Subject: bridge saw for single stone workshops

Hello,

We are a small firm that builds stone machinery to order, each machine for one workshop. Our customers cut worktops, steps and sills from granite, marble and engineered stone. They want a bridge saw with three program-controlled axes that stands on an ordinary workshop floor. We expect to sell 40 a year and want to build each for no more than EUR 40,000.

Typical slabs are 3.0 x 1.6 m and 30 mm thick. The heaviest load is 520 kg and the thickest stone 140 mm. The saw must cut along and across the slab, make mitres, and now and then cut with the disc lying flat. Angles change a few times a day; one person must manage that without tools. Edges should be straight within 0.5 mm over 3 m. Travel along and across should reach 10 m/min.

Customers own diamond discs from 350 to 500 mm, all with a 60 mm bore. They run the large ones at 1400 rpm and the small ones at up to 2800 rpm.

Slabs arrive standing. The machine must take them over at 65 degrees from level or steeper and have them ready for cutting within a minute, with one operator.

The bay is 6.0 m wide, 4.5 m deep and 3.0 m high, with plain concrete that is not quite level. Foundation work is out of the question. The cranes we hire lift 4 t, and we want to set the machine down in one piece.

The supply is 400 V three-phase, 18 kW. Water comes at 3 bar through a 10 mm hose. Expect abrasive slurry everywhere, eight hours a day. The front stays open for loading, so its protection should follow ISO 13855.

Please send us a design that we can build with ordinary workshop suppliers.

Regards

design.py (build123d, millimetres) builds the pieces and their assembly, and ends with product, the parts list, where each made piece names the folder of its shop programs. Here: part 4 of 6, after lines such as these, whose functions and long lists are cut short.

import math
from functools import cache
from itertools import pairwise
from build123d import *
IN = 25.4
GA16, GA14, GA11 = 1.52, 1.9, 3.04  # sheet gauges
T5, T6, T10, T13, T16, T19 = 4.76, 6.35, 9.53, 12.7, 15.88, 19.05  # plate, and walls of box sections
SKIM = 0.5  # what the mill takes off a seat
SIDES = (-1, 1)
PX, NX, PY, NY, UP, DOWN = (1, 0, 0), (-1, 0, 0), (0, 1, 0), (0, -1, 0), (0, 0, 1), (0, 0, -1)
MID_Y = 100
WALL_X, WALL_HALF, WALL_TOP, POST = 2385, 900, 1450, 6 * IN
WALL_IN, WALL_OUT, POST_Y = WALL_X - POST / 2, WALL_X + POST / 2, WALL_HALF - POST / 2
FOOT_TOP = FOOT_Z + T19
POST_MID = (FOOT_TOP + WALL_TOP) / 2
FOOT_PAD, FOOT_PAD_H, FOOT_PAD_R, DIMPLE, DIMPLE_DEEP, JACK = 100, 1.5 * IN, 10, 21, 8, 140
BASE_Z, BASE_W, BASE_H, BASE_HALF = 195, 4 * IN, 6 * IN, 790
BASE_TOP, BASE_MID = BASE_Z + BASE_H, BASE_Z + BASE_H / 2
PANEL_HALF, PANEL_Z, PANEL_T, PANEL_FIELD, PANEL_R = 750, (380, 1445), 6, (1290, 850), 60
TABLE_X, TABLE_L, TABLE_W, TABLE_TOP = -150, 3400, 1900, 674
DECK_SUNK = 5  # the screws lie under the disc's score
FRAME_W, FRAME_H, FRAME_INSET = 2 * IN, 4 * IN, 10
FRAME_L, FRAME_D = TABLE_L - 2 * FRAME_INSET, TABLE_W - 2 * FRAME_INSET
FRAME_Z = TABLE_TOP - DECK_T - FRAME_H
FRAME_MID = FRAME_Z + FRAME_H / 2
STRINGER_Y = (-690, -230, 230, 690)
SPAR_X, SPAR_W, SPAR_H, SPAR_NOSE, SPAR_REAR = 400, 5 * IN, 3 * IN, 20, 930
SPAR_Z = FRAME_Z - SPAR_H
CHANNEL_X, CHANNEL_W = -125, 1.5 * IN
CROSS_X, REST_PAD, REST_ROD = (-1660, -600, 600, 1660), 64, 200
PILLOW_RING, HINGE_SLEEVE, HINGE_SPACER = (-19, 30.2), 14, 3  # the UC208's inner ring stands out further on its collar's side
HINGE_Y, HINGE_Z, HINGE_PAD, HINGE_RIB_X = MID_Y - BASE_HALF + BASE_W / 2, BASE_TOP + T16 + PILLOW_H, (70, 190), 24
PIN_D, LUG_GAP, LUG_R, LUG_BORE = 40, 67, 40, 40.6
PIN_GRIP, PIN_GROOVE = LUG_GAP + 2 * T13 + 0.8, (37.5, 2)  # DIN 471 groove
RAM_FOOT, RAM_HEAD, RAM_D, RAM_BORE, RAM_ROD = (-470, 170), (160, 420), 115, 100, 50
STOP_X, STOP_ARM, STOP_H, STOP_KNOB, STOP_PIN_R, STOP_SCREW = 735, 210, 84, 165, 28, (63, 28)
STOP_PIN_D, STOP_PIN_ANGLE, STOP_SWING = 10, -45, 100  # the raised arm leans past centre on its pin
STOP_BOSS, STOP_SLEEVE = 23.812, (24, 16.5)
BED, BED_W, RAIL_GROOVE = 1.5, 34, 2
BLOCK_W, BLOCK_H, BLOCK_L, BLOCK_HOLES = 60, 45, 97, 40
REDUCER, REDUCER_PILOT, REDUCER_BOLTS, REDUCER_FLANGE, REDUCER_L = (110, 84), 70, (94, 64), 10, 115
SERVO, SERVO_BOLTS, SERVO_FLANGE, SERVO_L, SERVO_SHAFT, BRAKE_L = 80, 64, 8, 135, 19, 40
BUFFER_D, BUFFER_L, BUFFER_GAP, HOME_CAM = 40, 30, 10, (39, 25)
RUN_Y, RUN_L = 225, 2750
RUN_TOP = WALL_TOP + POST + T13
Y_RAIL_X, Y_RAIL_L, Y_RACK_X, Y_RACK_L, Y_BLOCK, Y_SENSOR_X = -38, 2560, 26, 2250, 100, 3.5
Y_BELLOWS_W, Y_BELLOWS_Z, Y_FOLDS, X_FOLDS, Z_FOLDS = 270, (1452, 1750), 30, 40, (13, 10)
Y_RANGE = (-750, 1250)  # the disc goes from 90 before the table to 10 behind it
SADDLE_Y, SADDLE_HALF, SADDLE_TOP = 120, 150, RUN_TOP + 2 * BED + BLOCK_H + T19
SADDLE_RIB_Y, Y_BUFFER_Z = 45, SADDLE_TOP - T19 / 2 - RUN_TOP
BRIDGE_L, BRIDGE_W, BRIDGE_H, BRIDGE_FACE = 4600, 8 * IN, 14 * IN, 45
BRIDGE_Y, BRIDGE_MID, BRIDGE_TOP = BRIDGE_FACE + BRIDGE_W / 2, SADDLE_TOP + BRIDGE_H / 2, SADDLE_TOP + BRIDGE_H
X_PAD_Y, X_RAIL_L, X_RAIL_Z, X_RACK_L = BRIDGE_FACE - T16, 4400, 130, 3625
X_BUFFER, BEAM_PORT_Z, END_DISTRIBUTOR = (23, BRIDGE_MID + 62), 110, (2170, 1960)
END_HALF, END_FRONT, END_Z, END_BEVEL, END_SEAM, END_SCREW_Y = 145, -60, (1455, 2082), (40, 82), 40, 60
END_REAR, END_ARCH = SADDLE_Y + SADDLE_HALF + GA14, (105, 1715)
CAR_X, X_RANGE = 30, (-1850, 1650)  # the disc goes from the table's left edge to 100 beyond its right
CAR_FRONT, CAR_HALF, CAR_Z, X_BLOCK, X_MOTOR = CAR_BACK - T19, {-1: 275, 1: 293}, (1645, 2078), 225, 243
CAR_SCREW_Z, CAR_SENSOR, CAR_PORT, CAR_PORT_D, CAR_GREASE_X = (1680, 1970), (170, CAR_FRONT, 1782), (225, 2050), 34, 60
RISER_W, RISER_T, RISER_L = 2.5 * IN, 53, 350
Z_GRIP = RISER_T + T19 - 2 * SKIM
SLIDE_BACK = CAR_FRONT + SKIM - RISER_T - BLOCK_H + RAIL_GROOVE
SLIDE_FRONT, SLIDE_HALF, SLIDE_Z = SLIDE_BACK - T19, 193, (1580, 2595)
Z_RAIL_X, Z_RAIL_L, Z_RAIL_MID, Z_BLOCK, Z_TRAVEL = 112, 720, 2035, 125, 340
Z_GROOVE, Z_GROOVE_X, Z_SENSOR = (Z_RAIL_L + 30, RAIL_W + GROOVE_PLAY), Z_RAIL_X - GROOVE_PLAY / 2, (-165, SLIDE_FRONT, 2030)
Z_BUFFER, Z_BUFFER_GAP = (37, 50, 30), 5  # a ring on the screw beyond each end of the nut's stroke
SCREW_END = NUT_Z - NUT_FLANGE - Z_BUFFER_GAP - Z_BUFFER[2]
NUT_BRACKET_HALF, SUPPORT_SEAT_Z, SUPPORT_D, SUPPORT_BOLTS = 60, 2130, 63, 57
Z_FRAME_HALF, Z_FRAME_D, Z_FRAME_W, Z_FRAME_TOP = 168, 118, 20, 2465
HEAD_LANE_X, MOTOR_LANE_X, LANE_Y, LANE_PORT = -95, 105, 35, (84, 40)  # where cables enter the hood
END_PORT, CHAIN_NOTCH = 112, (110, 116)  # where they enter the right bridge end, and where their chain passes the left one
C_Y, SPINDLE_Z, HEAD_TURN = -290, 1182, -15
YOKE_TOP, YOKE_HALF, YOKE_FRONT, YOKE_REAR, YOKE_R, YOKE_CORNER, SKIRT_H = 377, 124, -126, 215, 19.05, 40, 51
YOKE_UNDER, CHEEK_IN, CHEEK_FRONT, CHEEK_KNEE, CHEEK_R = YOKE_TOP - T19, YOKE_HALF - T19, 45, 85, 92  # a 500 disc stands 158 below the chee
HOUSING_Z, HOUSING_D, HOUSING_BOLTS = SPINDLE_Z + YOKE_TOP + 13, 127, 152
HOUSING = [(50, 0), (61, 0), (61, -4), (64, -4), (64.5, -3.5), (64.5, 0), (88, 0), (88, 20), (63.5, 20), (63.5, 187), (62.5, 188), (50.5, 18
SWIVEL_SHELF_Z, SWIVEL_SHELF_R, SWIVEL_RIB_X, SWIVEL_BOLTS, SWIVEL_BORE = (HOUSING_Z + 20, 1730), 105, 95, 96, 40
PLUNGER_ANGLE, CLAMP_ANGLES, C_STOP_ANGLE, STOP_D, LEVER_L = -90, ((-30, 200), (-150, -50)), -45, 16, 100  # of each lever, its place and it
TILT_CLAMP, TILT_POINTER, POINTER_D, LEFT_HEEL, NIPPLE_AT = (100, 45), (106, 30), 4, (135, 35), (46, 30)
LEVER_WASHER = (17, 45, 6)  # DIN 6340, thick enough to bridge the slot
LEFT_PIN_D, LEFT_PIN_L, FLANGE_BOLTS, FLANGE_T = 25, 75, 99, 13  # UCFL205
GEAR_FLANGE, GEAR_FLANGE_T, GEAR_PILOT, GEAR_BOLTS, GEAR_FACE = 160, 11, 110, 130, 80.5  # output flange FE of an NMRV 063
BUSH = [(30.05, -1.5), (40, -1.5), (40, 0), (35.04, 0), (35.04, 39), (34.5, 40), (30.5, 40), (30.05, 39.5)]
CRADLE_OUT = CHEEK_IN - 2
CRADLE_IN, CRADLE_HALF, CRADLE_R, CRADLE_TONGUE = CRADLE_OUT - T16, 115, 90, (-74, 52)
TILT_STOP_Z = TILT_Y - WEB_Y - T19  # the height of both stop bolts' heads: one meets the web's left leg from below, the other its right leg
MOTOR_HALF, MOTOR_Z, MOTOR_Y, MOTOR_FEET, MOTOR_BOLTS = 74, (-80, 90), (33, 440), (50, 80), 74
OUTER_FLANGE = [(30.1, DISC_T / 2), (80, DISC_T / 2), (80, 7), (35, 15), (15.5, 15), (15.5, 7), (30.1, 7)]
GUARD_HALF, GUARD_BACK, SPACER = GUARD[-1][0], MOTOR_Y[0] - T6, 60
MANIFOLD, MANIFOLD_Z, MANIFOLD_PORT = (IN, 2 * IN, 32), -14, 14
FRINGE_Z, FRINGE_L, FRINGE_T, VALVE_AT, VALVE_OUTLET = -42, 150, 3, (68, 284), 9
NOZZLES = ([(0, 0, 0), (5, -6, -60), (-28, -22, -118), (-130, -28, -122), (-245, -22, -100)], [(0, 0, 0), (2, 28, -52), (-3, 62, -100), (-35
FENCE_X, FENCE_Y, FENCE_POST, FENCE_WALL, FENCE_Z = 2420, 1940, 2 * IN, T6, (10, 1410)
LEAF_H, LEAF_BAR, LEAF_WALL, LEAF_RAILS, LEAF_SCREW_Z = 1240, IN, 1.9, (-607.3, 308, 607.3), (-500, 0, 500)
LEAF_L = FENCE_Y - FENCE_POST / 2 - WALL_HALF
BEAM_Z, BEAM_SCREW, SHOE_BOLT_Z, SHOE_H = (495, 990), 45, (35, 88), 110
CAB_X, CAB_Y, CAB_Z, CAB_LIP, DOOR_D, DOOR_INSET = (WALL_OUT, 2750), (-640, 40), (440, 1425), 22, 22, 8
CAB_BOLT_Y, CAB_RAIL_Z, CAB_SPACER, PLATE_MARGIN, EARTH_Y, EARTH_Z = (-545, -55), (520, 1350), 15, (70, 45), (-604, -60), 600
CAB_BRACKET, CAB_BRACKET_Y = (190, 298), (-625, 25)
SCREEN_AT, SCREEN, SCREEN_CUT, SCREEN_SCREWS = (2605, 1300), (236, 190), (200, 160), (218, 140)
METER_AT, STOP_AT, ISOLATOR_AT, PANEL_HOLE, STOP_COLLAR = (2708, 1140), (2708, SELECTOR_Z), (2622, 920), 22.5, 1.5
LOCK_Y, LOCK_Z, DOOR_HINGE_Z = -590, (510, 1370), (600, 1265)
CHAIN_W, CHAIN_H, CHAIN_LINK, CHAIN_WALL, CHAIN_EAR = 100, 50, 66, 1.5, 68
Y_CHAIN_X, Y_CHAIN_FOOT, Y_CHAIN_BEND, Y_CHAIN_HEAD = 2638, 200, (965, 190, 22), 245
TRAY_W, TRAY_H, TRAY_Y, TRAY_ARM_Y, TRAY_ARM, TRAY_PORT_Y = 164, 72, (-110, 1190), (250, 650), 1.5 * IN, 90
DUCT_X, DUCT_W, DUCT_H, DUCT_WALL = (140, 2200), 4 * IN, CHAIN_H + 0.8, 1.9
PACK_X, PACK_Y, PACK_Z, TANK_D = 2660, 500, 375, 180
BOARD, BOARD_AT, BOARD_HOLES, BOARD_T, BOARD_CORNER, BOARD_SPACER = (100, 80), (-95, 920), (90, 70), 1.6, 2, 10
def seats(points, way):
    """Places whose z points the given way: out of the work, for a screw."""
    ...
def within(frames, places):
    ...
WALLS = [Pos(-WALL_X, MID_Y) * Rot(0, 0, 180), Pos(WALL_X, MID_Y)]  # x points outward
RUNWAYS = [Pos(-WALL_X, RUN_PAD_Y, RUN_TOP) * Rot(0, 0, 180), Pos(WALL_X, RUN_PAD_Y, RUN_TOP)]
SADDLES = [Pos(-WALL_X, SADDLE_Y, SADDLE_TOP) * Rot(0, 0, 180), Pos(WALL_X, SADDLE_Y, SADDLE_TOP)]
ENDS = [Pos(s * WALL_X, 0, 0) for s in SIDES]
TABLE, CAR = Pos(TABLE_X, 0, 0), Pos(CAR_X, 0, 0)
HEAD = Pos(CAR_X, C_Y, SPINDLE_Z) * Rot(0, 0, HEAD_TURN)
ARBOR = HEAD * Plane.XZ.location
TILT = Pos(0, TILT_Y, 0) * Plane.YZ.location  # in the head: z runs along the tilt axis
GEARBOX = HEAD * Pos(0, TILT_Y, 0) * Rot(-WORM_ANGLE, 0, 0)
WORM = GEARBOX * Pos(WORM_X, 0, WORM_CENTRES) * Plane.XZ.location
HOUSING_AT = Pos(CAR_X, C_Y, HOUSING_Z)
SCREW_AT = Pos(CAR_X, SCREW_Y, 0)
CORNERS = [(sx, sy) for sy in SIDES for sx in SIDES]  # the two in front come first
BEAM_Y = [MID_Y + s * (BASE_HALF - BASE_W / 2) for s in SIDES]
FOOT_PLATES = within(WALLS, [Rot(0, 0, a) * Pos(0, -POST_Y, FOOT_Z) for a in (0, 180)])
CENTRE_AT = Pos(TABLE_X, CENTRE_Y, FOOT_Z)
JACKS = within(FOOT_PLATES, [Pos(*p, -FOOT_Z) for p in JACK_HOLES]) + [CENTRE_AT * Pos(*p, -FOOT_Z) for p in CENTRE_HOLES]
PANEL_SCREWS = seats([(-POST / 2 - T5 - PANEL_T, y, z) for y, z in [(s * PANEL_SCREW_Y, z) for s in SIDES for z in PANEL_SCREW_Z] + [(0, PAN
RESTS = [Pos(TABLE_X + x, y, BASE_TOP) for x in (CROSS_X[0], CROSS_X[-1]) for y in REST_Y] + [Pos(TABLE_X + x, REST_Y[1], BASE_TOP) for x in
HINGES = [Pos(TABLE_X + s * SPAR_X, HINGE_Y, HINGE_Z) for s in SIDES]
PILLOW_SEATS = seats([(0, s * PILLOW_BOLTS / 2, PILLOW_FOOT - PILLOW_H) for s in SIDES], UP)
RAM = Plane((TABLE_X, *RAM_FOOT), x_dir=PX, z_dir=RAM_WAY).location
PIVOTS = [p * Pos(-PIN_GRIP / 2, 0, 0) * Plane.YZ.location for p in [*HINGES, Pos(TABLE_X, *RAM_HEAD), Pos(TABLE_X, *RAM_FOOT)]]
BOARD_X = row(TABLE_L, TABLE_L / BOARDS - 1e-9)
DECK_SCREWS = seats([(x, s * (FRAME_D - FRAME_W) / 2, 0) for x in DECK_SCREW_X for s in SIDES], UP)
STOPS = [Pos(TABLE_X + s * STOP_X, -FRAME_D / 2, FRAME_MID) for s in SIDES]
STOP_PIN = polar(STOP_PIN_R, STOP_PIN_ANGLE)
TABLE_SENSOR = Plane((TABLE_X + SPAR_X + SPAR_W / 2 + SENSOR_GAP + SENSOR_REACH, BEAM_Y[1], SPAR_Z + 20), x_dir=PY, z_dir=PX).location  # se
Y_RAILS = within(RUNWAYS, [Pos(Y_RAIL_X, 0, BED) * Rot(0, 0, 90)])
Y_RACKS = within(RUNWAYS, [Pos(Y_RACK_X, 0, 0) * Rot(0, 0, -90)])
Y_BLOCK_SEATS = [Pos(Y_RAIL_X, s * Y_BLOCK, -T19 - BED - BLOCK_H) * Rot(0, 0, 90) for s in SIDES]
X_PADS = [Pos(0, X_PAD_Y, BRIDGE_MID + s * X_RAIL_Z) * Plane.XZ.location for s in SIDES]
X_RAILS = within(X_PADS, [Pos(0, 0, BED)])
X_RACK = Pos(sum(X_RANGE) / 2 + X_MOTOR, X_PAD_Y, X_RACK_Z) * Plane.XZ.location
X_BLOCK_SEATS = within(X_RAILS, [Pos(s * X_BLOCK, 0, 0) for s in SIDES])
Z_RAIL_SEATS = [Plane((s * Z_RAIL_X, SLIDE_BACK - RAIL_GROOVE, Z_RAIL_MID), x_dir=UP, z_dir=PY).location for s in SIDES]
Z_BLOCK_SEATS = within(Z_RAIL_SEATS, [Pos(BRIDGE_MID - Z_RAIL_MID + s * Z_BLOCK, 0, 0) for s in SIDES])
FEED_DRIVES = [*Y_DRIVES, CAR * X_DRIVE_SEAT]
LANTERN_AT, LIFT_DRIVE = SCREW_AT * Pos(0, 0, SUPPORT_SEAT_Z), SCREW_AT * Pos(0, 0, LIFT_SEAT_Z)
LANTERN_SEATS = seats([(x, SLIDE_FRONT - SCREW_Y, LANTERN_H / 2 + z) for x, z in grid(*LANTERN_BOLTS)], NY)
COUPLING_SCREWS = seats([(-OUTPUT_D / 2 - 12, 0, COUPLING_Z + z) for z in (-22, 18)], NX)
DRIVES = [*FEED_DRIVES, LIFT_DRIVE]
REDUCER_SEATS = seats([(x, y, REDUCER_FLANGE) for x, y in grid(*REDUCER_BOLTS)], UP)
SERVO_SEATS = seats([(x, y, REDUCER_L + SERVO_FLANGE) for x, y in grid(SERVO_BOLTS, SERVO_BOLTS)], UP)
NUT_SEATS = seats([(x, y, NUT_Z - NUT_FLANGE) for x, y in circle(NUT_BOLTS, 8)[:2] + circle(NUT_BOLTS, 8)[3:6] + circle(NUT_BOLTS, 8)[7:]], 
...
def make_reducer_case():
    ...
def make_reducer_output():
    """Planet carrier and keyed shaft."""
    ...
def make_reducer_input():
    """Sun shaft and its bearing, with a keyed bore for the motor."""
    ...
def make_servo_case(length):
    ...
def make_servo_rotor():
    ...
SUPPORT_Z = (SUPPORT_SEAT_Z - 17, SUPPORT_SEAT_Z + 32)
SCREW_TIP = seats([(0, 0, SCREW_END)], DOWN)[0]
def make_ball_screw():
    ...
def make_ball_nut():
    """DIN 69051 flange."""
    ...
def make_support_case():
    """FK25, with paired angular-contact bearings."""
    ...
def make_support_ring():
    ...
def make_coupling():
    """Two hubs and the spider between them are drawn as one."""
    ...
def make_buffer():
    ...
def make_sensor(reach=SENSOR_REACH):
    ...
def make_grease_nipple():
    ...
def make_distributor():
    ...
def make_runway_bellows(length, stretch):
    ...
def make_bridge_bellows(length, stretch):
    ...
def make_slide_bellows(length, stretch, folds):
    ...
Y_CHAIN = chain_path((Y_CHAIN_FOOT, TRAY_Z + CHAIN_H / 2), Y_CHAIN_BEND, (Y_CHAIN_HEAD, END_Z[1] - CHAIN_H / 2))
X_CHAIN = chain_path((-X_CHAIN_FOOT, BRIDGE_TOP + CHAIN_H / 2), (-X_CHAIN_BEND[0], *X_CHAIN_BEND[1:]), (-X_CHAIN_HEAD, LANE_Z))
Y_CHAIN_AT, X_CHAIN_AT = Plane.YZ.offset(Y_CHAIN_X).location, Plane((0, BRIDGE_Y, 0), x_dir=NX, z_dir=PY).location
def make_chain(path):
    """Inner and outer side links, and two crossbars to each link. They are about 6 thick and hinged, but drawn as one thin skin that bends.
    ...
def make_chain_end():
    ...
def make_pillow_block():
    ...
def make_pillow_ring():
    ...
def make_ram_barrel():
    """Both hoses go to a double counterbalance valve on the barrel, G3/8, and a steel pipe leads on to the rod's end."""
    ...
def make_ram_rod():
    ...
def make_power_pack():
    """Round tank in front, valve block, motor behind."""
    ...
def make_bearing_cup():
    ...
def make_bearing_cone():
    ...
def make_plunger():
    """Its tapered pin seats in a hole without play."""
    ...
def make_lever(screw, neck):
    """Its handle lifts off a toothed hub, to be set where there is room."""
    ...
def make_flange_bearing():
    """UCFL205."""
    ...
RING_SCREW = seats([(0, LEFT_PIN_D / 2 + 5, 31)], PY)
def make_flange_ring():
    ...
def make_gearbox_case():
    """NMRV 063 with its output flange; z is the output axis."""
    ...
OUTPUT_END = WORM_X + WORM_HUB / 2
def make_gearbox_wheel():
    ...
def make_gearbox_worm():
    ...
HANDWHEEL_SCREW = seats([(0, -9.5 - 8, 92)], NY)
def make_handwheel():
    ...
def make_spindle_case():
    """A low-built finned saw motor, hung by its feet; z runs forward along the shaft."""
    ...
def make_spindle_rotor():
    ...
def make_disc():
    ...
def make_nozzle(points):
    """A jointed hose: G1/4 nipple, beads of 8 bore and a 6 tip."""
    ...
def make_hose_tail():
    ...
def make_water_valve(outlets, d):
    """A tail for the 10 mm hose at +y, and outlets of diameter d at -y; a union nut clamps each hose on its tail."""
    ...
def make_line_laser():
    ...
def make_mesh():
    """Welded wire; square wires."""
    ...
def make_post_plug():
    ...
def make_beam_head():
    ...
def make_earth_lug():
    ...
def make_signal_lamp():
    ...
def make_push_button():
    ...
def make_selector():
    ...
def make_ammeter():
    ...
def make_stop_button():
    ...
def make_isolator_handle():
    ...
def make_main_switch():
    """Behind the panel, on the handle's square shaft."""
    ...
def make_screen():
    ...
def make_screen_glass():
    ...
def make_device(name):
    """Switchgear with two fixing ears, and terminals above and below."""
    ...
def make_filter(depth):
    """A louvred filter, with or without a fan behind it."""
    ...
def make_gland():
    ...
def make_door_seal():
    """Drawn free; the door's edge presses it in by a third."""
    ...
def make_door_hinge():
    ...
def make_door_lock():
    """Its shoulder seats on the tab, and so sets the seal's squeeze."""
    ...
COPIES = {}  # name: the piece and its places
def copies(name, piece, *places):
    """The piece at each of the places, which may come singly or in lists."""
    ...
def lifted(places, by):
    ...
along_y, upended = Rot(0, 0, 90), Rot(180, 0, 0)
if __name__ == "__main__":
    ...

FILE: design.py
    spars = [Pos(TABLE_X + s * SPAR_X, SPAR_FRONT, SPAR_Z + SPAR_H / 2) * along_y for s in SIDES]
    lugs = [Pos(s * (LUG_GAP + T13) / 2, 0, 0) for s in SIDES]
    stops = [STOPS[0] * Pos(0, -T16 / 2, 0) * Rot(0, 0, 180), STOPS[1] * Pos(0, -T16 / 2, 0)]
    stop_arms = [Pos(0, -STOP_SLEEVE[1], 0) * s for s in stops]
    on_stop = lambda x, z, out: [p * Pos(s * x, -out, z) * Plane.XZ.location for s, p in zip(SIDES, STOPS)]
    boards = [Pos(TABLE_X + x, 0, TABLE_TOP) for x in BOARD_X]
    run_ends = [Pos(s * WALL_X, RUN_Y, RUN_TOP) * Rot(0, 0, a) * Pos(0, -RUN_L / 2, 0) for a in (0, 180) for s in SIDES]
    beam_ends = [Pos(s * (BRIDGE_L + T10) / 2, BRIDGE_Y, BRIDGE_MID) for s in SIDES]
    buffer_lugs = [Pos(x + s * (T19 / 2 + BUFFER_GAP + BUFFER_L + T16 / 2), *X_BUFFER) for s, x in zip(SIDES, X_RANGE)]
    x_buffers = [b * seats([(-s * T16 / 2, 0, 0)], (-s, 0, 0))[0] for s, b in zip(SIDES, buffer_lugs)]
    y_ends = lambda beyond: [Pos(sx * (WALL_X + Y_SENSOR_X), SADDLE_Y + y + sy * beyond, RUN_TOP) * Rot(0, 0, 90 - 90 * sy) for sy, y in zip(SIDES, Y_RANGE) for sx in SIDES]
    runway_lugs = y_ends(SADDLE_HALF + BUFFER_GAP + BUFFER_L)
    y_cams = within(y_ends(HOME_CAM[0] / 2), [Pos(0, 0, HOME_CAM[1] / 2) * Plane.YZ.location])
    x_cams = [Pos(x + CAR_SENSOR[0] + s * HOME_CAM[1] / 2, BRIDGE_FACE - HOME_CAM[0] / 2, CAR_SENSOR[2]) * along_y for s, x in zip(SIDES, X_RANGE)]
    hinge_ends = [within(HINGES, seats([(x, 0, 0)], (s, 0, 0))) for s, x in zip(SIDES, PILLOW_RING)]
    x_blocks, z_blocks, z_rails = (within([CAR], places) for places in (X_BLOCK_SEATS, Z_BLOCK_SEATS, Z_RAIL_SEATS))
    y_blocks = within(SADDLES, Y_BLOCK_SEATS)
    car_frames = [CAR * Pos(0, SLIDE_BACK + 3, z) for z in (CAR_Z[0] - T5, CAR_Z[1])]
    slide_frames = [CAR * Pos(0, SLIDE_BACK, z) for z in (SLIDE_Z[0], Z_FRAME_TOP)]
    bearings = [HOUSING_AT * Pos(0, 0, HOUSING[-1][1] - 23), HOUSING_AT * Pos(0, 0, HOUSING[-4][1] + 23) * upended]
    lower_shelf, left_pivot, tilt_lever = Pos(CAR_X, C_Y, SWIVEL_SHELF_Z[0]), HEAD * LEFT_PIVOT, HEAD * TILT_LEVER
    ribs = [Pos(CAR_X + s * SWIVEL_RIB_X, C_Y, 0) for s in SIDES]
    shaft_at, boss_at, trunnion_at = HEAD * Pos(0, 0, YOKE_TOP), HEAD * TILT * Pos(0, 0, CHEEK_IN), HEAD * TRUNNION_AT
    gearbox_at = GEARBOX * Plane.YZ.location
    wheel_at = HEAD * TILT
    ports = [HEAD * MANIFOLD_AT * Pos(0, s * MANIFOLD_PORT, 0) for s in SIDES]
    on_head = lambda places: within([HEAD], places)
    beam_heads = [Pos(0, -FENCE_POST / 2, z) for z in BEAM_Z]
    earths = [*lifted(EARTH_BOSSES, T10), HEAD * GUARD_EARTH]
    behind = lambda places, grip: [p * Pos(0, 0, -grip - GA14) * upended for p in places]
    notches = [Plane((CAR_X + x, SLIDE_BACK + Z_FRAME_D + GA11, LANE_FLOOR), x_dir=PX, z_dir=NY).location for x in (HEAD_LANE_X, MOTOR_LANE_X)]
    x_range, bellows_x = [x - CAR_X for x in X_RANGE], WALL_X - END_HALF
    clamp_screws = HOUSING_Z - T10 - SPINDLE_Z - YOKE_UNDER, LEVER_WASHER[2] + YOKE_HALF - CRADLE_IN - 2
    assembly = Compound(children=[
        *copies("Base beam", make_base_beam(), [Pos(0, y, BASE_MID) for y in BEAM_Y]),  # Base beam
        *copies("Cross member", make_cross_member(), [Pos(TABLE_X + x, MID_Y, BASE_MID) * along_y for x in CROSS_X]),  # Cross member
        *copies("Wall sill", make_wall_sill(), within(WALLS, [Pos(0, 0, BASE_MID) * along_y])),  # Wall sill
        *copies("Wall post", make_wall_post(), within(WALLS[:1], [Pos(0, -POST_Y, POST_MID), Pos(0, POST_Y, POST_MID) * upended]), within(WALLS[1:], [Rot(0, 0, a) * Pos(0, -POST_Y, POST_MID) for a in (0, 180)])),  # Wall post
        *copies("Cabinet rail", make_cabinet_rail(), [Pos(WALL_OUT - IN, MID_Y, z) * along_y for z in CAB_RAIL_Z]),  # Cabinet rail
        *copies("Cabinet bracket", make_cabinet_bracket(), [Pos(WALL_OUT, y, 0) for y in CAB_BRACKET_Y]),  # Cabinet bracket
        *copies("Wall skin", make_wall_skin(), WALLS),  # Wall skin
        *copies("Wall gusset", make_wall_gusset(), [Pos(sx * WALL_IN, MID_Y + sy * (BASE_HALF + T10 / 2), 0) * Rot(0, 0, 90 + 90 * sx) for sx, sy in CORNERS]),  # Wall gusset
        *copies("Foot plate", make_foot_plate(), FOOT_PLATES),  # Foot plate
        *copies("Centre leg", make_centre_leg(), Pos(TABLE_X, HINGE_Y, (BASE_Z + FOOT_TOP) / 2)),  # Centre leg
        *copies("Centre plate", make_centre_plate(), CENTRE_AT),  # Centre plate
        *copies("Anchor lug", make_anchor_lug(), within([Pos(TABLE_X, *RAM_FOOT)], lugs)),  # Anchor lug
        *copies("Hinge pad", make_hinge_pad(), HINGES),  # Hinge pad
        *copies("Hinge rib", make_hinge_rib(), within(HINGES, [Pos(s * HINGE_RIB_X, -BASE_W / 2, BASE_TOP - HINGE_Z) for s in SIDES])),  # Hinge rib
        *copies("Rest pad", make_rest_pad(), RESTS),  # Rest pad
        *copies("Switch post", make_switch_post(), TABLE_SENSOR),  # Switch post
        *copies("Table sensor", make_sensor(), TABLE_SENSOR),  # Table sensor
        *copies("Runway", make_runway(), [Pos(s * WALL_X, RUN_Y, WALL_TOP + POST / 2) * along_y for s in SIDES]),  # Runway
        *copies("Runway pad", make_runway_pad(), RUNWAYS),  # Runway pad
        *copies("Runway lug", make_runway_lug(), runway_lugs),  # Runway lug
        *copies("Home cam", make_home_cam(), y_cams, x_cams),  # Home cam
        *copies("Runway plate", make_runway_plate(), run_ends),  # Runway plate
        *copies("Runway cap", make_runway_cap(), run_ends[:2]),  # Runway cap
        *copies("Tray arm", make_tray_arm(), [Pos((Y_CHAIN_X + TRAY_W / 2 + WALL_X) / 2, y, WALL_TOP - TRAY_ARM / 2) for y in TRAY_ARM_Y]),  # Tray arm
        *copies("Pack shelf", make_pack_shelf()),  # Pack shelf
        *copies("Foot pad", make_foot_pad(), JACKS),  # Foot pad
        *copies("Jack", make_hex_bolt(20, JACK), lifted(JACKS, FOOT_PAD_H - DIMPLE_DEEP + JACK)),  # Jack
        *copies("Jack nut", make_nut(20, 30, 18), lifted(JACKS, FOOT_TOP)),  # Jack nut
        *copies("Splash panel", make_splash_panel(), WALLS),  # Splash panel
        *copies("Panel screw", make_shoulder_screw(), lifted(within(WALLS, PANEL_SCREWS), -PANEL_T)),  # Panel screw
        *copies("Rest", make_stud(20, -REST_ROD, 0), lifted(RESTS, FRAME_Z - BASE_TOP)),  # Rest
        *copies("Rest nut", make_nut(20, 30, 18), lifted(RESTS, T19)),  # Rest nut
        *copies("Pillow block", make_pillow_block(), HINGES),  # Pillow block
        *copies("Pillow ring", make_pillow_ring(), HINGES),  # Pillow ring
        *copies("Pillow bolt", make_hex_bolt(14, 35), within(HINGES, PILLOW_SEATS)),  # Pillow bolt
        *copies("Hinge sleeve", make_ring(40.5, 56, HINGE_SLEEVE), hinge_ends[0]),  # Hinge sleeve
        *copies("Hinge spacer", make_ring(40.5, 56, HINGE_SPACER), hinge_ends[1]),  # Hinge spacer
        *copies("Cylinder barrel", make_ram_barrel(), RAM),  # Cylinder barrel
        *copies("Cylinder rod", make_ram_rod(), RAM),  # Cylinder rod
        *copies("Pivot pin", make_pivot_pin(), PIVOTS),  # Pivot pin
        *copies("Circlip", make_circlip(), lifted(PIVOTS, PIN_GRIP + 0.1)),  # Circlip
        *copies("Power pack", make_power_pack(), Pos(PACK_X, PACK_Y, PACK_Z)),  # Power pack
        *copies("Pack bolt", make_hex_bolt(8, 25), PACK_SEATS),  # Pack bolt
        *copies("Water inlet", make_water_valve([0], 10.5), INLET),  # Water inlet
        # table
        *copies("Table rail", make_table_rail(), [TABLE * Rot(0, 0, a) * Pos(0, (FRAME_W - FRAME_D) / 2, FRAME_MID) for a in (0, 180)]),  # Table rail
        *copies("Table end", make_table_end(), [TABLE * Rot(0, 0, a) * Pos(0, (FRAME_W - FRAME_L) / 2, FRAME_MID) for a in (-90, 90)]),  # Table end
        *copies("Corner cap", make_corner_cap(), [TABLE * Plane((sx * (FRAME_L - FRAME_W) / 2, sy * (FRAME_D - FRAME_W) / 2, FRAME_MID), x_dir=(-sy, sx, 0), z_dir=(sx, sy, 0)).location for sx, sy in CORNERS]),  # Corner cap
        *copies("Table stringer", make_table_stringer(), [Pos(TABLE_X, y, FRAME_MID) for y in STRINGER_Y]),  # Table stringer
        *copies("Table spar", make_table_spar(), within(spars, [Pos(SPAR_L / 2, 0, 0)])),  # Table spar
        *copies("Table channel", make_table_channel(), within(spars, [Pos(CHANNEL_L / 2, -CHANNEL_X, 0) * Rot(-90, 0, 0)])),  # Table channel
        *copies("Ram beam", make_ram_beam(), Pos(TABLE_X, RAM_HEAD[0], SPAR_Z + SPAR_H / 2)),  # Ram beam
        *copies("Hinge lug", make_hinge_lug(), within(HINGES, lugs)),  # Hinge lug
        *copies("Ram lug", make_ram_lug(), within([Pos(TABLE_X, *RAM_HEAD)], lugs)),  # Ram lug
        *copies("Deck board", make_deck_board(), boards),  # Deck board
        *copies("Deck screw", make_sunk_screw(6, 30), lifted(within(boards, DECK_SCREWS), -DECK_SUNK)),  # Deck screw
        *copies("Stop boss", make_stop_boss(), on_stop(0, 0, 0)),  # Stop boss
        *copies("Stop base", make_stop_base(), stops),  # Stop base
        *copies("Stop screw", make_button_screw(6, 25), *[on_stop(STOP_SCREW[0], s * STOP_SCREW[1], T16) for s in SIDES]),  # Stop screw
        *copies("Stop dowel", make_stud(STOP_PIN_D, 0, 26), on_stop(*STOP_PIN, 1)),  # Stop dowel
        *copies("Stop spring", make_ring(25, 44, 0.5), on_stop(0, 0, T16)),  # Stop spring
        *copies("Stop arm", make_stop_arm(), stop_arms),  # Stop arm
        *copies("Stop washer", make_ring(17, 30, 3), on_stop(0, 0, T16 + STOP_SLEEVE[1])),  # Stop washer
        *copies("Stop sleeve", make_ring(16.5, *STOP_SLEEVE), on_stop(0, 0, T16)),  # Stop sleeve
        *copies("Stop bolt", make_hex_bolt(16, 60), on_stop(0, 0, T16 + STOP_SLEEVE[1] + 3)),  # Stop bolt
        *copies("Stop knob", make_star_knob(), on_stop(-STOP_KNOB, 0, T16 + STOP_SLEEVE[1])),  # Stop knob
        # runways
        *copies("Y rail bed", make_rail_bed(Y_RAIL_L), Y_RAILS),  # Y rail bed
        *copies("Y rail", make_rail(Y_RAIL_L), Y_RAILS),  # Y rail
        *copies("Y rail screw", make_cap_screw(8, 25), within(Y_RAILS, rail_seats(Y_RAIL_L))),  # Y rail screw
        *copies("Y rack", make_rack(Y_RACK_L), Y_RACKS),  # Y rack
        *copies("Y rack screw", make_cap_screw(6, 25), within(Y_RACKS, rack_seats(Y_RACK_L))),  # Y rack screw
        *copies("Y block", make_ball_block(), y_blocks),  # Y block
        *copies("Block bed", make_block_bed(), y_blocks),  # Block bed
        *copies("Y block screw", make_cap_screw(8, 30), within(y_blocks, block_seats(BED + T19))),  # Y block screw
        *copies("Y buffer", make_buffer(), within(runway_lugs, seats([(0, 0, Y_BUFFER_Z)], NY))),  # Y buffer
        *copies("Front bellows", make_runway_bellows(END_FRONT - RUN_Y + RUN_L / 2, Y_RANGE[1]), [e * Pos(0, END_FRONT, 0) for e in ENDS]),  # Front bellows
        *copies("Rear bellows", make_runway_bellows(RUN_Y + RUN_L / 2 - END_REAR, -Y_RANGE[0]), [e * Pos(0, RUN_Y + RUN_L / 2, 0) for e in ENDS]),  # Rear bellows
        # bridge
        *copies("Bridge beam", make_bridge_beam(), Pos(0, BRIDGE_Y, BRIDGE_MID)),  # Bridge beam
        *copies("Cable duct", make_cable_duct(), Pos(sum(DUCT_X) / 2, BRIDGE_Y, BRIDGE_TOP + DUCT_H / 2)),  # Cable duct
        *copies("Rail pad", make_rail_pad(), X_PADS),  # Rail pad
        *copies("Rack pad", make_rack_pad(), X_RACK),  # Rack pad
        *copies("Beam plate", make_beam_plate(), beam_ends),  # Beam plate
        *copies("Saddle", make_saddle(), SADDLES),  # Saddle
        *copies("Pinion shroud", make_pinion_shroud(), SADDLES),  # Pinion shroud
        *copies("Saddle rib", make_saddle_rib(), within(SADDLES, [Pos(BRIDGE_L / 2 + T10 - WALL_X, s * SADDLE_RIB_Y, 0) for s in SIDES])),  # Saddle rib
        *copies("Buffer lug", make_buffer_lug(), buffer_lugs),  # Buffer lug
        *copies("X buffer", make_buffer(), x_buffers),  # X buffer
        *copies("X rail bed", make_rail_bed(X_RAIL_L), X_RAILS),  # X rail bed
        *copies("X rail", make_rail(X_RAIL_L), X_RAILS),  # X rail
        *copies("X rail screw", make_cap_screw(8, 25), within(X_RAILS, rail_seats(X_RAIL_L))),  # X rail screw
        *copies("X rack", make_rack(X_RACK_L), X_RACK),  # X rack
        *copies("X rack screw", make_cap_screw(6, 30), within([X_RACK], rack_seats(X_RACK_L))),  # X rack screw
        *copies("Left end cover", make_left_end_cover(), ENDS[0]),  # Left end cover
        *copies("Right end cover", make_right_end_cover(), ENDS[1]),  # Right end cover
        *copies("Left end lid", make_left_end_lid(), ENDS[0]),  # Left end lid
        *copies("Right end lid", make_right_end_lid(), ENDS[1]),  # Right end lid
        *copies("End strip", make_edge_strip(END_PORT, CHAIN_H - 3, GA14), Plane((WALL_X + END_HALF - GA14, BRIDGE_Y, END_Z[1] - CHAIN_H), x_dir=PY, z_dir=PX).location),  # End strip
        *copies("Left end back", make_left_end_back(), ENDS[0]),  # Left end back
        *copies("Right end back", make_right_end_back(), ENDS[1]),  # Right end back
        *copies("End screw", make_locked_screw(make_button_screw, 5, 12), within(SADDLES, end_seats(-1) + end_seats(1))),  # End screw
        *copies("Arm post", make_arm_post()),  # Arm post
        *copies("Lamp arm", make_lamp_arm()),  # Lamp arm
        *copies("Arm screw", make_button_screw(8, 20), ARM_SEATS),  # Arm screw
        *copies("Signal lamp", make_signal_lamp(), LAMP_AT),  # Signal lamp
        *copies("Lamp screw", make_cap_screw(4, 10), within([LAMP_AT], LAMP_SEATS)),  # Lamp screw
        *copies("Home sensor", make_sensor(), within(SADDLES, [Pos(Y_SENSOR_X, 0)]), within([CAR], seats([CAR_SENSOR], NY))),  # Home sensor
        *copies("Distributor", make_distributor(), DISTRIBUTORS),  # Distributor
        *copies("Distributor screw", make_cap_screw(5, 35), within(DISTRIBUTORS, DISTRIBUTOR_SEATS)),  # Distributor screw
        *copies("Left bellows", make_bridge_bellows(bellows_x - CAR_HALF[-1] - GA14 + CAR_X, x_range[1]), Pos(-bellows_x, 0, 0)),  # Left bellows
        *copies("Right bellows", make_bridge_bellows(bellows_x - CAR_HALF[1] - GA14 - CAR_X, -x_range[0]), CAR * Pos(CAR_HALF[1] + GA14, 0, 0)),  # Right bellows
        # drives: left Y, right Y, X, Z
        *copies("Feed reducer", make_reducer_case(), FEED_DRIVES),  # Feed reducer
        *copies("Feed output", make_reducer_output(), FEED_DRIVES),  # Feed output
        *copies("Feed input", make_reducer_input(), FEED_DRIVES),  # Feed input
        *copies("Feed motor", make_servo_case(SERVO_L), lifted(FEED_DRIVES, REDUCER_L)),  # Feed motor
        *copies("Feed rotor", make_servo_rotor(), lifted(FEED_DRIVES, REDUCER_L)),  # Feed rotor
        *copies("Pinion", make_pinion(), FEED_DRIVES),  # Pinion
        *copies("Pinion screw", make_stud(6, -8, 0), within(FEED_DRIVES, PINION_SCREW)),  # Pinion screw
        *copies("Lift reducer", make_reducer_case(), LIFT_DRIVE),  # Lift reducer
        *copies("Lift output", make_reducer_output(), LIFT_DRIVE),  # Lift output
        *copies("Lift input", make_reducer_input(), LIFT_DRIVE),  # Lift input
        *copies("Lift motor", make_servo_case(SERVO_L + BRAKE_L), lifted([LIFT_DRIVE], REDUCER_L)),  # Lift motor
        *copies("Lift rotor", make_servo_rotor(), lifted([LIFT_DRIVE], REDUCER_L)),  # Lift rotor
        *copies("Reducer screw", make_cap_screw(6, 25), within(DRIVES, REDUCER_SEATS)),  # Reducer screw
        *copies("Servo screw", make_cap_screw(5, 20), within(DRIVES, SERVO_SEATS)),  # Servo screw
        # carriage
        *copies("Carriage plate", make_carriage_plate(), CAR),  # Carriage plate

        *copies("Striker", make_striker(), CAR),  # Striker
        *copies("Z cam", make_z_cam(), CAR),  # Z cam
        *copies("Chain mast", make_chain_mast(), CAR),  # Chain mast
        *copies("Chain bracket", make_chain_bracket(), CAR),  # Chain bracket
        *copies("X block", make_ball_block(), x_blocks),  # X block
        *copies("X block screw", make_cap_screw(8, 30), within(x_blocks, block_seats(T19 - SKIM))),  # X block screw
        *copies("Riser", make_riser(), [r * Pos(BRIDGE_MID - Z_RAIL_MID, 0, BLOCK_H + RISER_T / 2) for r in z_rails]),  # Riser
        *copies("Z block", make_ball_block(), z_blocks),  # Z block
        *copies("Z block screw", make_cap_screw(8, 80), within(z_blocks, block_seats(Z_GRIP))),  # Z block screw
        *copies("Nut bracket", make_nut_bracket(), SCREW_AT),  # Nut bracket
        *copies("Ball nut", make_ball_nut(), SCREW_AT),  # Ball nut
        *copies("Nut screw", make_cap_screw(8, 25), within([SCREW_AT], NUT_SEATS)),  # Nut screw
        *copies("Bellows frame", make_bellows_frame(), car_frames, slide_frames),  # Bellows frame
        *copies("Lower bellows", make_slide_bellows(CAR_Z[0] - 2 * T5 - SLIDE_Z[0], Z_TRAVEL, Z_FOLDS[0]), lifted(slide_frames[:1], T5)),  # Lower bellows
        *copies("Upper bellows", make_slide_bellows(Z_FRAME_TOP - CAR_Z[1] - T5, 0, Z_FOLDS[1]), CAR * Pos(0, SLIDE_BACK, CAR_Z[1] + T5)),  # Upper bellows
        *copies("Left carriage cover", make_left_carriage_cover(), CAR),  # Left carriage cover
        *copies("Right carriage cover", make_right_carriage_cover(), CAR),  # Right carriage cover
        *copies("Cover screw", make_locked_screw(make_button_screw, 5, 12), within([CAR], cover_seats(-1) + cover_seats(1))),  # Cover screw
        # slide
        *copies("Slide plate", make_slide_plate(), CAR),  # Slide plate
        *copies("Z rail", make_rail(Z_RAIL_L), z_rails),  # Z rail
        *copies("Z rail screw", make_cap_screw(8, 25), within(z_rails, rail_seats(Z_RAIL_L))),  # Z rail screw
        *copies("Screw lantern", make_screw_lantern(), LANTERN_AT),  # Screw lantern
        *copies("Lantern screw", make_cap_screw(10, 35), within([LANTERN_AT], LANTERN_SEATS)),  # Lantern screw
        *copies("Lower shelf", make_lower_shelf(), lower_shelf),  # Lower shelf
        *copies("Upper shelf", make_upper_shelf(), Pos(CAR_X, C_Y, SWIVEL_SHELF_Z[1])),  # Upper shelf
        *copies("Shelf rib", make_shelf_rib(), ribs),  # Shelf rib
        *copies("Slide rib", make_slide_rib(), ribs),  # Slide rib
        *copies("Cable plate", make_cable_plate(), CAR),  # Cable plate
        *copies("Edge strip", make_edge_strip(LANE_PORT[0], CABLE_PLATE_TOP - LANE_FLOOR, GA11), notches),  # Edge strip
        *copies("Screw support", make_support_case(), SCREW_AT),  # Screw support
        *copies("Support ring", make_support_ring(), SCREW_AT),  # Support ring
        *copies("Support screw", make_cap_screw(8, 30), within([SCREW_AT], SUPPORT_SEATS)),  # Support screw
        *copies("Ball screw", make_ball_screw(), SCREW_AT),  # Ball screw
        *copies("Z buffer", make_ring(*Z_BUFFER), [SCREW_AT * Pos(0, 0, z) for z in (SUPPORT_SEAT_Z - 15 - Z_BUFFER[2], SCREW_END)]),  # Z buffer
        *copies("Buffer washer", make_ring(10.5, Z_BUFFER[1], 5), SCREW_AT * SCREW_TIP),  # Buffer washer
        *copies("Buffer bolt", make_hex_bolt(10, 25), lifted([SCREW_AT * SCREW_TIP], 5)),  # Buffer bolt
        *copies("Z sensor", make_sensor(), within([CAR], seats([Z_SENSOR], NY))),  # Z sensor
        *copies("Swivel sensor", make_sensor(), lower_shelf * SWIVEL_SENSOR),  # Swivel sensor
        *copies("Screw locknut", make_slotted_nut(25, 38, 18), lifted([SCREW_AT], SUPPORT_Z[1])),  # Screw locknut
        *copies("Coupling", make_coupling(), SCREW_AT),  # Coupling
        *copies("Coupling screw", make_stud(6, -12, 0), within([SCREW_AT], COUPLING_SCREWS)),  # Coupling screw
        *copies("Hood front", make_hood_front(), CAR),  # Hood front
        *copies("Left hood side", make_left_hood_side(), CAR),  # Left hood side
        *copies("Right hood side", make_right_hood_side(), CAR),  # Right hood side
        *copies("Motor cover", make_motor_cover(), CAR),  # Motor cover
        *copies("Hood screw", make_locked_screw(make_button_screw, 5, 12), within([CAR], hood_seats(-1) + hood_seats(1))),  # Hood screw
        *copies("Swivel housing", make_swivel_housing(), HOUSING_AT),  # Swivel housing
        *copies("Index plate", make_index_plate(), HOUSING_AT),  # Index plate
        *copies("Index screw", make_sunk_screw(8, 25), within([HOUSING_AT], INDEX_SEATS)),  # Index screw
        *copies("Housing screw", make_cap_screw(8, 35), lifted(within([lower_shelf], HOUSING_HOLES), T19)),  # Housing screw
        *copies("Bearing cup", make_bearing_cup(), bearings),  # Bearing cup
        *copies("Bearing cone", make_bearing_cone(), bearings),  # Bearing cone
        *copies("Swivel seal", make_ring(75, 100.04, 10), lifted([HOUSING_AT], 2)),  # Swivel seal
        # head
        *copies("Swivel shaft", make_swivel_shaft(), shaft_at),  # Swivel shaft
        *copies("Swivel nut", make_slotted_nut(65, 85, 14), lifted([HOUSING_AT], HOUSING[-4][1] + 23)),  # Swivel nut
        *copies("Yoke plate", make_yoke_plate(), HEAD),  # Yoke plate
        *copies("Yoke skirt", make_yoke_skirt(), HEAD),  # Yoke skirt
        *copies("Yoke cheek", make_yoke_cheek(), HEAD),  # Yoke cheek
        *copies("Left cheek", make_left_cheek(), HEAD),  # Left cheek
        *copies("Yoke web", make_yoke_web(), HEAD),  # Yoke web
        *copies("Yoke screw", make_cap_screw(8, 30), on_head(SWIVEL_SEATS)),  # Yoke screw
        *copies("Swivel stop", make_stud(STOP_D, 0, 28), HEAD * C_STOP),  # Swivel stop
        *copies("Index plunger", make_plunger(), HEAD * PLUNGER_SEAT),  # Index plunger
        *copies("Clamp lever", make_lever(clamp_screws[0], 20), on_head(CLAMP_SEATS)),  # Clamp lever
        *copies("Water valve", make_water_valve([-VALVE_OUTLET, VALVE_OUTLET], 8), HEAD * VALVE_SEAT),  # Water valve
        *copies("Tilt boss", make_tilt_boss(), boss_at),  # Tilt boss
        *copies("Tilt bush", make_tilt_bush(), boss_at),  # Tilt bush
        *copies("Boss screw", make_sunk_screw(8, 35), on_head(BOSS_SEATS)),  # Boss screw
        *copies("Grease nipple", make_grease_nipple(), boss_at * NIPPLE_SEAT),  # Grease nipple
        *copies("Tilt seal", make_o_ring(2 * BUSH[1][0], 2.5), lifted([boss_at], -1)),  # Tilt seal
        *copies("Gearbox stud", make_stud(10, -40, 0), lifted(within([boss_at], GEAR_SEATS), 20)),  # Gearbox stud
        *copies("Gearbox nut", make_nut(10, 16, 8.4), lifted(within([boss_at], GEAR_SEATS), GEAR_FLANGE_T)),  # Gearbox nut
        *copies("Flange bearing", make_flange_bearing(), left_pivot),  # Flange bearing
        *copies("Flange ring", make_flange_ring(), left_pivot),  # Flange ring
        *copies("Ring screw", make_stud(6, -5, 0), within([left_pivot], RING_SCREW)),  # Ring screw
        *copies("Flange bolt", make_hex_bolt(14, 30), within([left_pivot], FLANGE_SEATS)),  # Flange bolt
        *copies("Tilt sensor", make_sensor(T19), HEAD * TILT_SENSOR),  # Tilt sensor
        *copies("Worm gearbox", make_gearbox_case(), gearbox_at),  # Worm gearbox
        *copies("Worm wheel", make_gearbox_wheel(), wheel_at),  # Worm wheel
        *copies("Worm", make_gearbox_worm(), WORM),  # Worm
        *copies("Handwheel", make_handwheel(), WORM),  # Handwheel
        *copies("Handwheel screw", make_stud(6, -8, 0), within([WORM], HANDWHEEL_SCREW)),  # Handwheel screw
        *copies("Trunnion", make_trunnion(), trunnion_at),  # Trunnion
        *copies("Trunnion screw", make_cap_screw(8, 30), within([trunnion_at], TRUNNION_SEATS)),  # Trunnion screw
        *copies("Trunnion key", make_key(), trunnion_at * KEY_SEAT),  # Trunnion key
        *copies("End washer", make_ring(10.5, 40, 4), lifted([wheel_at], OUTPUT_END)),  # End washer
        *copies("Wave washer", make_ring(10.5, 20, 0.5), lifted([wheel_at], OUTPUT_END + 4)),  # Wave washer
        *copies("End bolt", make_hex_bolt(10, 25), lifted([wheel_at], OUTPUT_END + 4.5)),  # End bolt
        *copies("Cradle side", make_cradle_side(), HEAD),  # Cradle side
        *copies("Cradle top", make_cradle_top(), HEAD),  # Cradle top
        *copies("Left cradle side", make_left_cradle_side(), HEAD),  # Left cradle side
        *copies("Left pivot", make_stud(LEFT_PIN_D, 0, LEFT_PIN_L), lifted([left_pivot], CRADLE_IN - YOKE_HALF)),  # Left pivot
        *copies("Tilt pointer", make_stud(POINTER_D, 0, 35), lifted([HEAD * POINTER], -35)),  # Tilt pointer
        *copies("Tilt stop", make_hex_bolt(10, 35), lifted(on_head(TILT_STOPS), TILT_STOP_Z - HEX_HEAD[10][1] - MOTOR_Z[1] - T16)),  # Tilt stop
        *copies("Tilt stop nut", make_nut(10, 16, 8.4), on_head(TILT_STOPS)),  # Tilt stop nut
        *copies("Friction washer", make_ring(17, 38, CHEEK_IN - CRADLE_OUT), lifted([tilt_lever], CRADLE_OUT - YOKE_HALF)),  # Friction washer
        *copies("Lever washer", make_ring(*LEVER_WASHER), tilt_lever),  # Lever washer
        *copies("Tilt lever", make_lever(clamp_screws[1], 0), lifted([tilt_lever], LEVER_WASHER[2])),  # Tilt lever
        *copies("Saw motor", make_spindle_case(), ARBOR),  # Saw motor
        *copies("Saw rotor", make_spindle_rotor(), ARBOR),  # Saw rotor
        *copies("Motor screw", make_cap_screw(10, 35), on_head(MOTOR_SEATS)),  # Motor screw
        *copies("Inner flange", make_inner_flange(), ARBOR),  # Inner flange
        *copies("Disc", make_disc(), ARBOR),  # Disc
        *copies("Outer flange", make_outer_flange(), ARBOR),  # Outer flange
        *copies("Arbor nut", make_nut(30, 46, 14), lifted([ARBOR], OUTER_FLANGE[3][1])),  # Arbor nut
        *copies("Guard back", make_guard_back(), HEAD),  # Guard back
        *copies("Guard rim", make_guard_rim(), HEAD),  # Guard rim
        *copies("Guard screw", make_locked_screw(make_button_screw, 8, 20), on_head(GUARD_SEATS)),  # Guard screw
        *copies("Guard pillar", make_spacer(6, 10, SPACER, 8), on_head(PILLAR_SEATS)),  # Guard pillar
        *copies("Guard cover", make_guard_cover(), HEAD),  # Guard cover
        *copies("Arbor cap", make_arbor_cap(), HEAD),  # Arbor cap
        *copies("Guard knob", make_star_knob(), lifted(on_head(PILLAR_SEATS), SPACER + GA14)),  # Guard knob
        *copies("Fringe", make_fringe(), HEAD),  # Fringe
        *copies("Fringe strip", make_fringe_strip(), HEAD),  # Fringe strip
        *copies("Fringe screw", make_button_screw(4, 10), on_head(FRINGE_SEATS)),  # Fringe screw
        *copies("Manifold", make_manifold(), HEAD * MANIFOLD_AT),  # Manifold
        *copies("Manifold screw", make_cap_screw(4, 30), within([HEAD * MANIFOLD_AT], MANIFOLD_SEATS)),  # Manifold screw
        *copies("Hose tail", make_hose_tail(), lifted(ports, MANIFOLD[2] / 2)),  # Hose tail
        *copies("Front nozzle", make_nozzle(NOZZLES[0]), lifted(ports[:1], -MANIFOLD[2] / 2)),  # Front nozzle
        *copies("Rear nozzle", make_nozzle(NOZZLES[1]), lifted(ports[1:], -MANIFOLD[2] / 2)),  # Rear nozzle
        *copies("Line laser", make_line_laser(), HEAD * LASER_AT),  # Line laser
        *copies("Laser screw", make_cap_screw(4, 8), within([HEAD * LASER_AT], LASER_SEATS)),  # Laser screw
        # fences
        *copies("Front post", make_front_post(), FENCE_POSTS[:2]),  # Front post
        *copies("Rear post", make_rear_post(), FENCE_POSTS[2:]),  # Rear post
        *copies("Post plug", make_post_plug(), lifted(FENCE_POSTS, FENCE_Z[1])),  # Post plug
        *copies("Post shoe", make_post_shoe(), FENCE_POSTS),  # Post shoe
        *copies("Shoe bolt", make_locked_screw(make_hex_bolt, 6, 12), within(FENCE_POSTS, SHOE_SEATS)),  # Shoe bolt
        *copies("Leaf stile", make_leaf_stile(), within(LEAVES, [Rot(0, 0, a) * Pos(0, (LEAF_L - LEAF_BAR) / 2, 0) for a in (180, 0)])),  # Leaf stile
        *copies("Leaf rail", make_leaf_rail(), within(LEAVES, [Pos(0, 0, z) * along_y for z in LEAF_RAILS])),  # Leaf rail
        *copies("Mesh", make_mesh(), [leaf * Rot(0, 0, 90 - 90 * sx) * Pos(LEAF_BAR / 2, 0, 0) for leaf, (sx, _) in zip(LEAVES, CORNERS)]),  # Mesh
        *copies("Leaf screw", make_locked_screw(make_cap_screw, 6, 12), within(LEAVES, LEAF_SCREWS)),  # Leaf screw
        *copies("Yellow cover", make_yellow_cover(), YELLOWS),  # Yellow cover
        *copies("Yellow spacer", make_spacer(6, 10, SPACER, 8), within(FENCE_POSTS[:2], YELLOW_SPACERS)),  # Yellow spacer
        *copies("Yellow screw", make_locked_screw(make_button_screw, 6, 12), lifted(within(FENCE_POSTS[:2], YELLOW_SPACERS), SPACER + GA16)),  # Yellow screw
        *copies("Beam mirror", make_beam_head(), within(FENCE_POSTS[:1], beam_heads)),  # Beam mirror
        *copies("Light beam", make_beam_head(), within(FENCE_POSTS[1:2], beam_heads)),  # Light beam
        *copies("Beam screw", make_button_screw(4, 10), within(FENCE_POSTS[:2], BEAM_SEATS)),  # Beam screw
        # cabinet
        *copies("Cabinet shell", make_cabinet_shell()),  # Cabinet shell
        *copies("Cabinet roof", make_cabinet_roof()),  # Cabinet roof
        *copies("Cabinet floor", make_cabinet_floor()),  # Cabinet floor
        *copies("Lock tab", make_lock_tab(), [Pos(CAB_X[1] - GA14, LOCK_Y, z) for z in LOCK_Z]),  # Lock tab
        *copies("Cabinet door", make_cabinet_door()),  # Cabinet door
        *copies("Door seal", make_door_seal()),  # Door seal
        *copies("Door hinge", make_door_hinge(), DOOR_HINGES),  # Door hinge
        *copies("Hinge screw", make_button_screw(4, 8), within(DOOR_HINGES, HINGE_SEATS)),  # Hinge screw
        *copies("Clinch nut", make_clinch_nut(), behind(within(FANS, FAN_SEATS), 6), *[behind(within(DOOR_HINGES, pair), 3) for pair in (HINGE_SEATS[:2], HINGE_SEATS[2:])]),  # Clinch nut
        *copies("Door lock", make_door_lock(), LOCKS),  # Door lock
        *copies("Plate spacer", make_ring(8.4, 20, CAB_SPACER), lifted(CAB_BOLTS, -T5 - CAB_SPACER)),  # Plate spacer
        *copies("Mounting plate", make_mounting_plate()),  # Mounting plate
        *copies("Cabinet bolt", make_cap_screw(8, 30), CAB_BOLTS),  # Cabinet bolt
        *copies("Servo drive", make_device("Servo drive"), device_places("Servo drive")),  # Servo drive
        *copies("Inverter", make_device("Inverter"), device_places("Inverter")),  # Inverter
        *copies("PLC", make_device("PLC"), device_places("PLC")),  # PLC
        *copies("Safety relay", make_device("Safety relay"), device_places("Safety relay")),  # Safety relay
        *copies("Power supply", make_device("Power supply"), device_places("Power supply")),  # Power supply
        *copies("Breaker", make_device("Breaker"), device_places("Breaker")),  # Breaker
        *copies("Branch breaker", make_device("Branch breaker"), device_places("Branch breaker")),  # Branch breaker
        *copies("Motor protector", make_device("Motor protector"), device_places("Motor protector")),  # Motor protector
        *copies("Contactor", make_device("Contactor"), device_places("Contactor")),  # Contactor
        *copies("Pump contactor", make_device("Pump contactor"), device_places("Pump contactor")),  # Pump contactor
        *copies("Braking resistor", make_device("Braking resistor"), device_places("Braking resistor")),  # Braking resistor
        *copies("Terminal strip", make_device("Terminal strip"), device_places("Terminal strip")),  # Terminal strip
        *copies("Device screw", make_button_screw(4, 10), DEVICE_SEATS),  # Device screw
        *copies("Earth boss", make_earth_boss(), EARTH_BOSSES),  # Earth boss
        *copies("Earth lug", make_earth_lug(), earths),  # Earth lug
        *copies("Lock washer", make_ring(6.4, 12, 0.5), lifted(earths, 1)),  # Lock washer
        *copies("Earth screw", make_button_screw(6, 10), lifted(earths, 1.5)),  # Earth screw
        *copies("Board spacer", make_spacer(3, 5.5, BOARD_SPACER, 6), BOARD_SEATS),  # Board spacer
        *copies("Interface board", make_interface_board(), lifted([on_plate(*BOARD_AT)], BOARD_SPACER)),  # Interface board
        *copies("Board screw", make_cap_screw(3, 6), lifted(BOARD_SEATS, BOARD_SPACER + BOARD_T)),  # Board screw
        *copies("Touch panel", make_screen(), on_panel(*SCREEN_AT)),  # Touch panel
        *copies("Panel glass", make_screen_glass(), on_panel(*SCREEN_AT)),  # Panel glass
        *copies("Screen screw", make_button_screw(4, 10), SCREEN_SEATS),  # Screen screw
        *copies("Push button", make_push_button(), BUTTONS[:3], BUTTONS[4]),  # Push button
        *copies("Pilot lamp", make_push_button(), BUTTONS[3], BUTTONS[5]),  # Pilot lamp
        *copies("Selector", make_selector(), SELECTORS),  # Selector
        *copies("Ammeter", make_ammeter(), on_panel(*METER_AT)),  # Ammeter
        *copies("Stop button", make_stop_button(), on_panel(*STOP_AT)),  # Stop button
        *copies("Stop collar", make_ring(22.5, 60, STOP_COLLAR), on_panel(*STOP_AT)),  # Stop collar
        *copies("Isolator", make_isolator_handle(), SWITCH_AT),  # Isolator
        *copies("Main switch", make_main_switch(), SWITCH_AT),  # Main switch
        *copies("Switch screw", make_button_screw(4, 16), within([SWITCH_AT], SWITCH_SEATS)),  # Switch screw
        *copies("Panel nut", make_nut(22, 26, 6), [c * Pos(0, 0, -GA14) * upended * Rot(0, 0, 30) for c in CONTROLS]),  # Panel nut
        *copies("Filter fan", make_filter(55), FANS[0]),  # Filter fan
        *copies("Outlet filter", make_filter(18), FANS[1]),  # Outlet filter
        *copies("Filter screw", make_button_screw(4, 10), within(FANS, FAN_SEATS)),  # Filter screw
        *copies("Gland", make_gland(), GLANDS),  # Gland
        *copies("Gland nut", make_nut(63, 70, 7), behind(GLANDS, 0)),  # Gland nut
        # cable chains
        *copies("Chain tray", make_chain_tray()),  # Chain tray
        *copies("Tray screw", make_locked_screw(make_button_screw, 6, 10), TRAY_SEATS),  # Tray screw
        *copies("Chain end", make_chain_end(), CHAIN_ENDS),  # Chain end
        *copies("Chain screw", make_button_screw(5, 12), within(CHAIN_ENDS, CHAIN_SEATS)),  # Chain screw
        *copies("Chain nut", make_nut(5, 8, 4.7), behind(within(CHAIN_ENDS[:1], CHAIN_SEATS), 4)),  # Chain nut
        *copies("Y chain", make_chain(Y_CHAIN), Y_CHAIN_AT),  # Y chain
        *copies("X chain", make_chain(X_CHAIN), X_CHAIN_AT),  # X chain
    ])

    # ============================================================ names, joins and steps
    def each(*names):
        """Copies by name: all those of a piece, or a single one."""
        return [c for n in names for c in ([f"{n}-{k + 1}" for k in range(len(COPIES[n][1]))] if n in COPIES else [n])]

    def place_of(copy):
        name, _, k = copy.rpartition("-")
        return COPIES[name][1][int(k) - 1]

    @cache
    def own_box(name):
        return COPIES[name][0].bounding_box(optimal=False)

    @cache
    def extent(copy):
        box = own_box(copy.rpartition("-")[0])
        corners = [tuple((place_of(copy) * Pos(x, y, z)).position) for x in (box.min.X, box.max.X) for y in (box.min.Y, box.max.Y) for z in (box.min.Z, box.max.Z)]
        return [(min(c), max(c)) for c in zip(*corners)]

    def joined(how, first, *others):
        """A join wherever a copy of the first meets one of the others."""
        meet = lambda a, b: all(min(p[1], q[1]) - max(p[0], q[0]) > -0.6 for p, q in zip(extent(a), extent(b)))
        return [[a, b, how] for a in each(first) for b in each(*others) if meet(a, b)]

    def way_of(place, way=UP):
        return tuple(round(v, 4) + 0.0 for v in (place * Pos(way)).position - place.position)

    def outward(axis, middle=0, sign=1):
        return lambda copy: tuple(sign * math.copysign(1, sum(extent(copy)[axis]) / 2 - middle) * (k == axis) for k in range(3))

    def put(*names, way=None, travel=None):
        """Steps that bring these copies in: along their own z, unless a way is given."""
        ways = {}
        for copy in each(*names):
            ways.setdefault(way_of(place_of(copy)) if way is None else way(copy) if callable(way) else way, []).append(copy)
        size = lambda copy, w: sum(abs(v) * (b - a) for v, (a, b) in zip(w, extent(copy)))
        return [{"put": group, "from": list(w), "travel": travel or round(max(size(c, w) for c in group) + 10)} for w, group in ways.items()]

    def backward(copy):
        return way_of(place_of(copy), DOWN)

    def guided(path, *names):
        """Steps for copies that need several straight moves, which the path gives from their place outward."""
        return [{"put": [copy], "path": [list(move) for move in path(copy)]} for copy in each(*names)]

    def first(*names):
        return [{"put": each(*names)}]

    def aside(name, steps, way, travel):
        """Built on the bench, then brought in whole."""
        return [{"group": name, "steps": steps}, {"put": ["@" + name], "from": list(way), "travel": travel}]

    def point(place, *xyz):
        return [round(v, 2) for v in (place * Pos(*xyz or (0, 0, 0))).position]
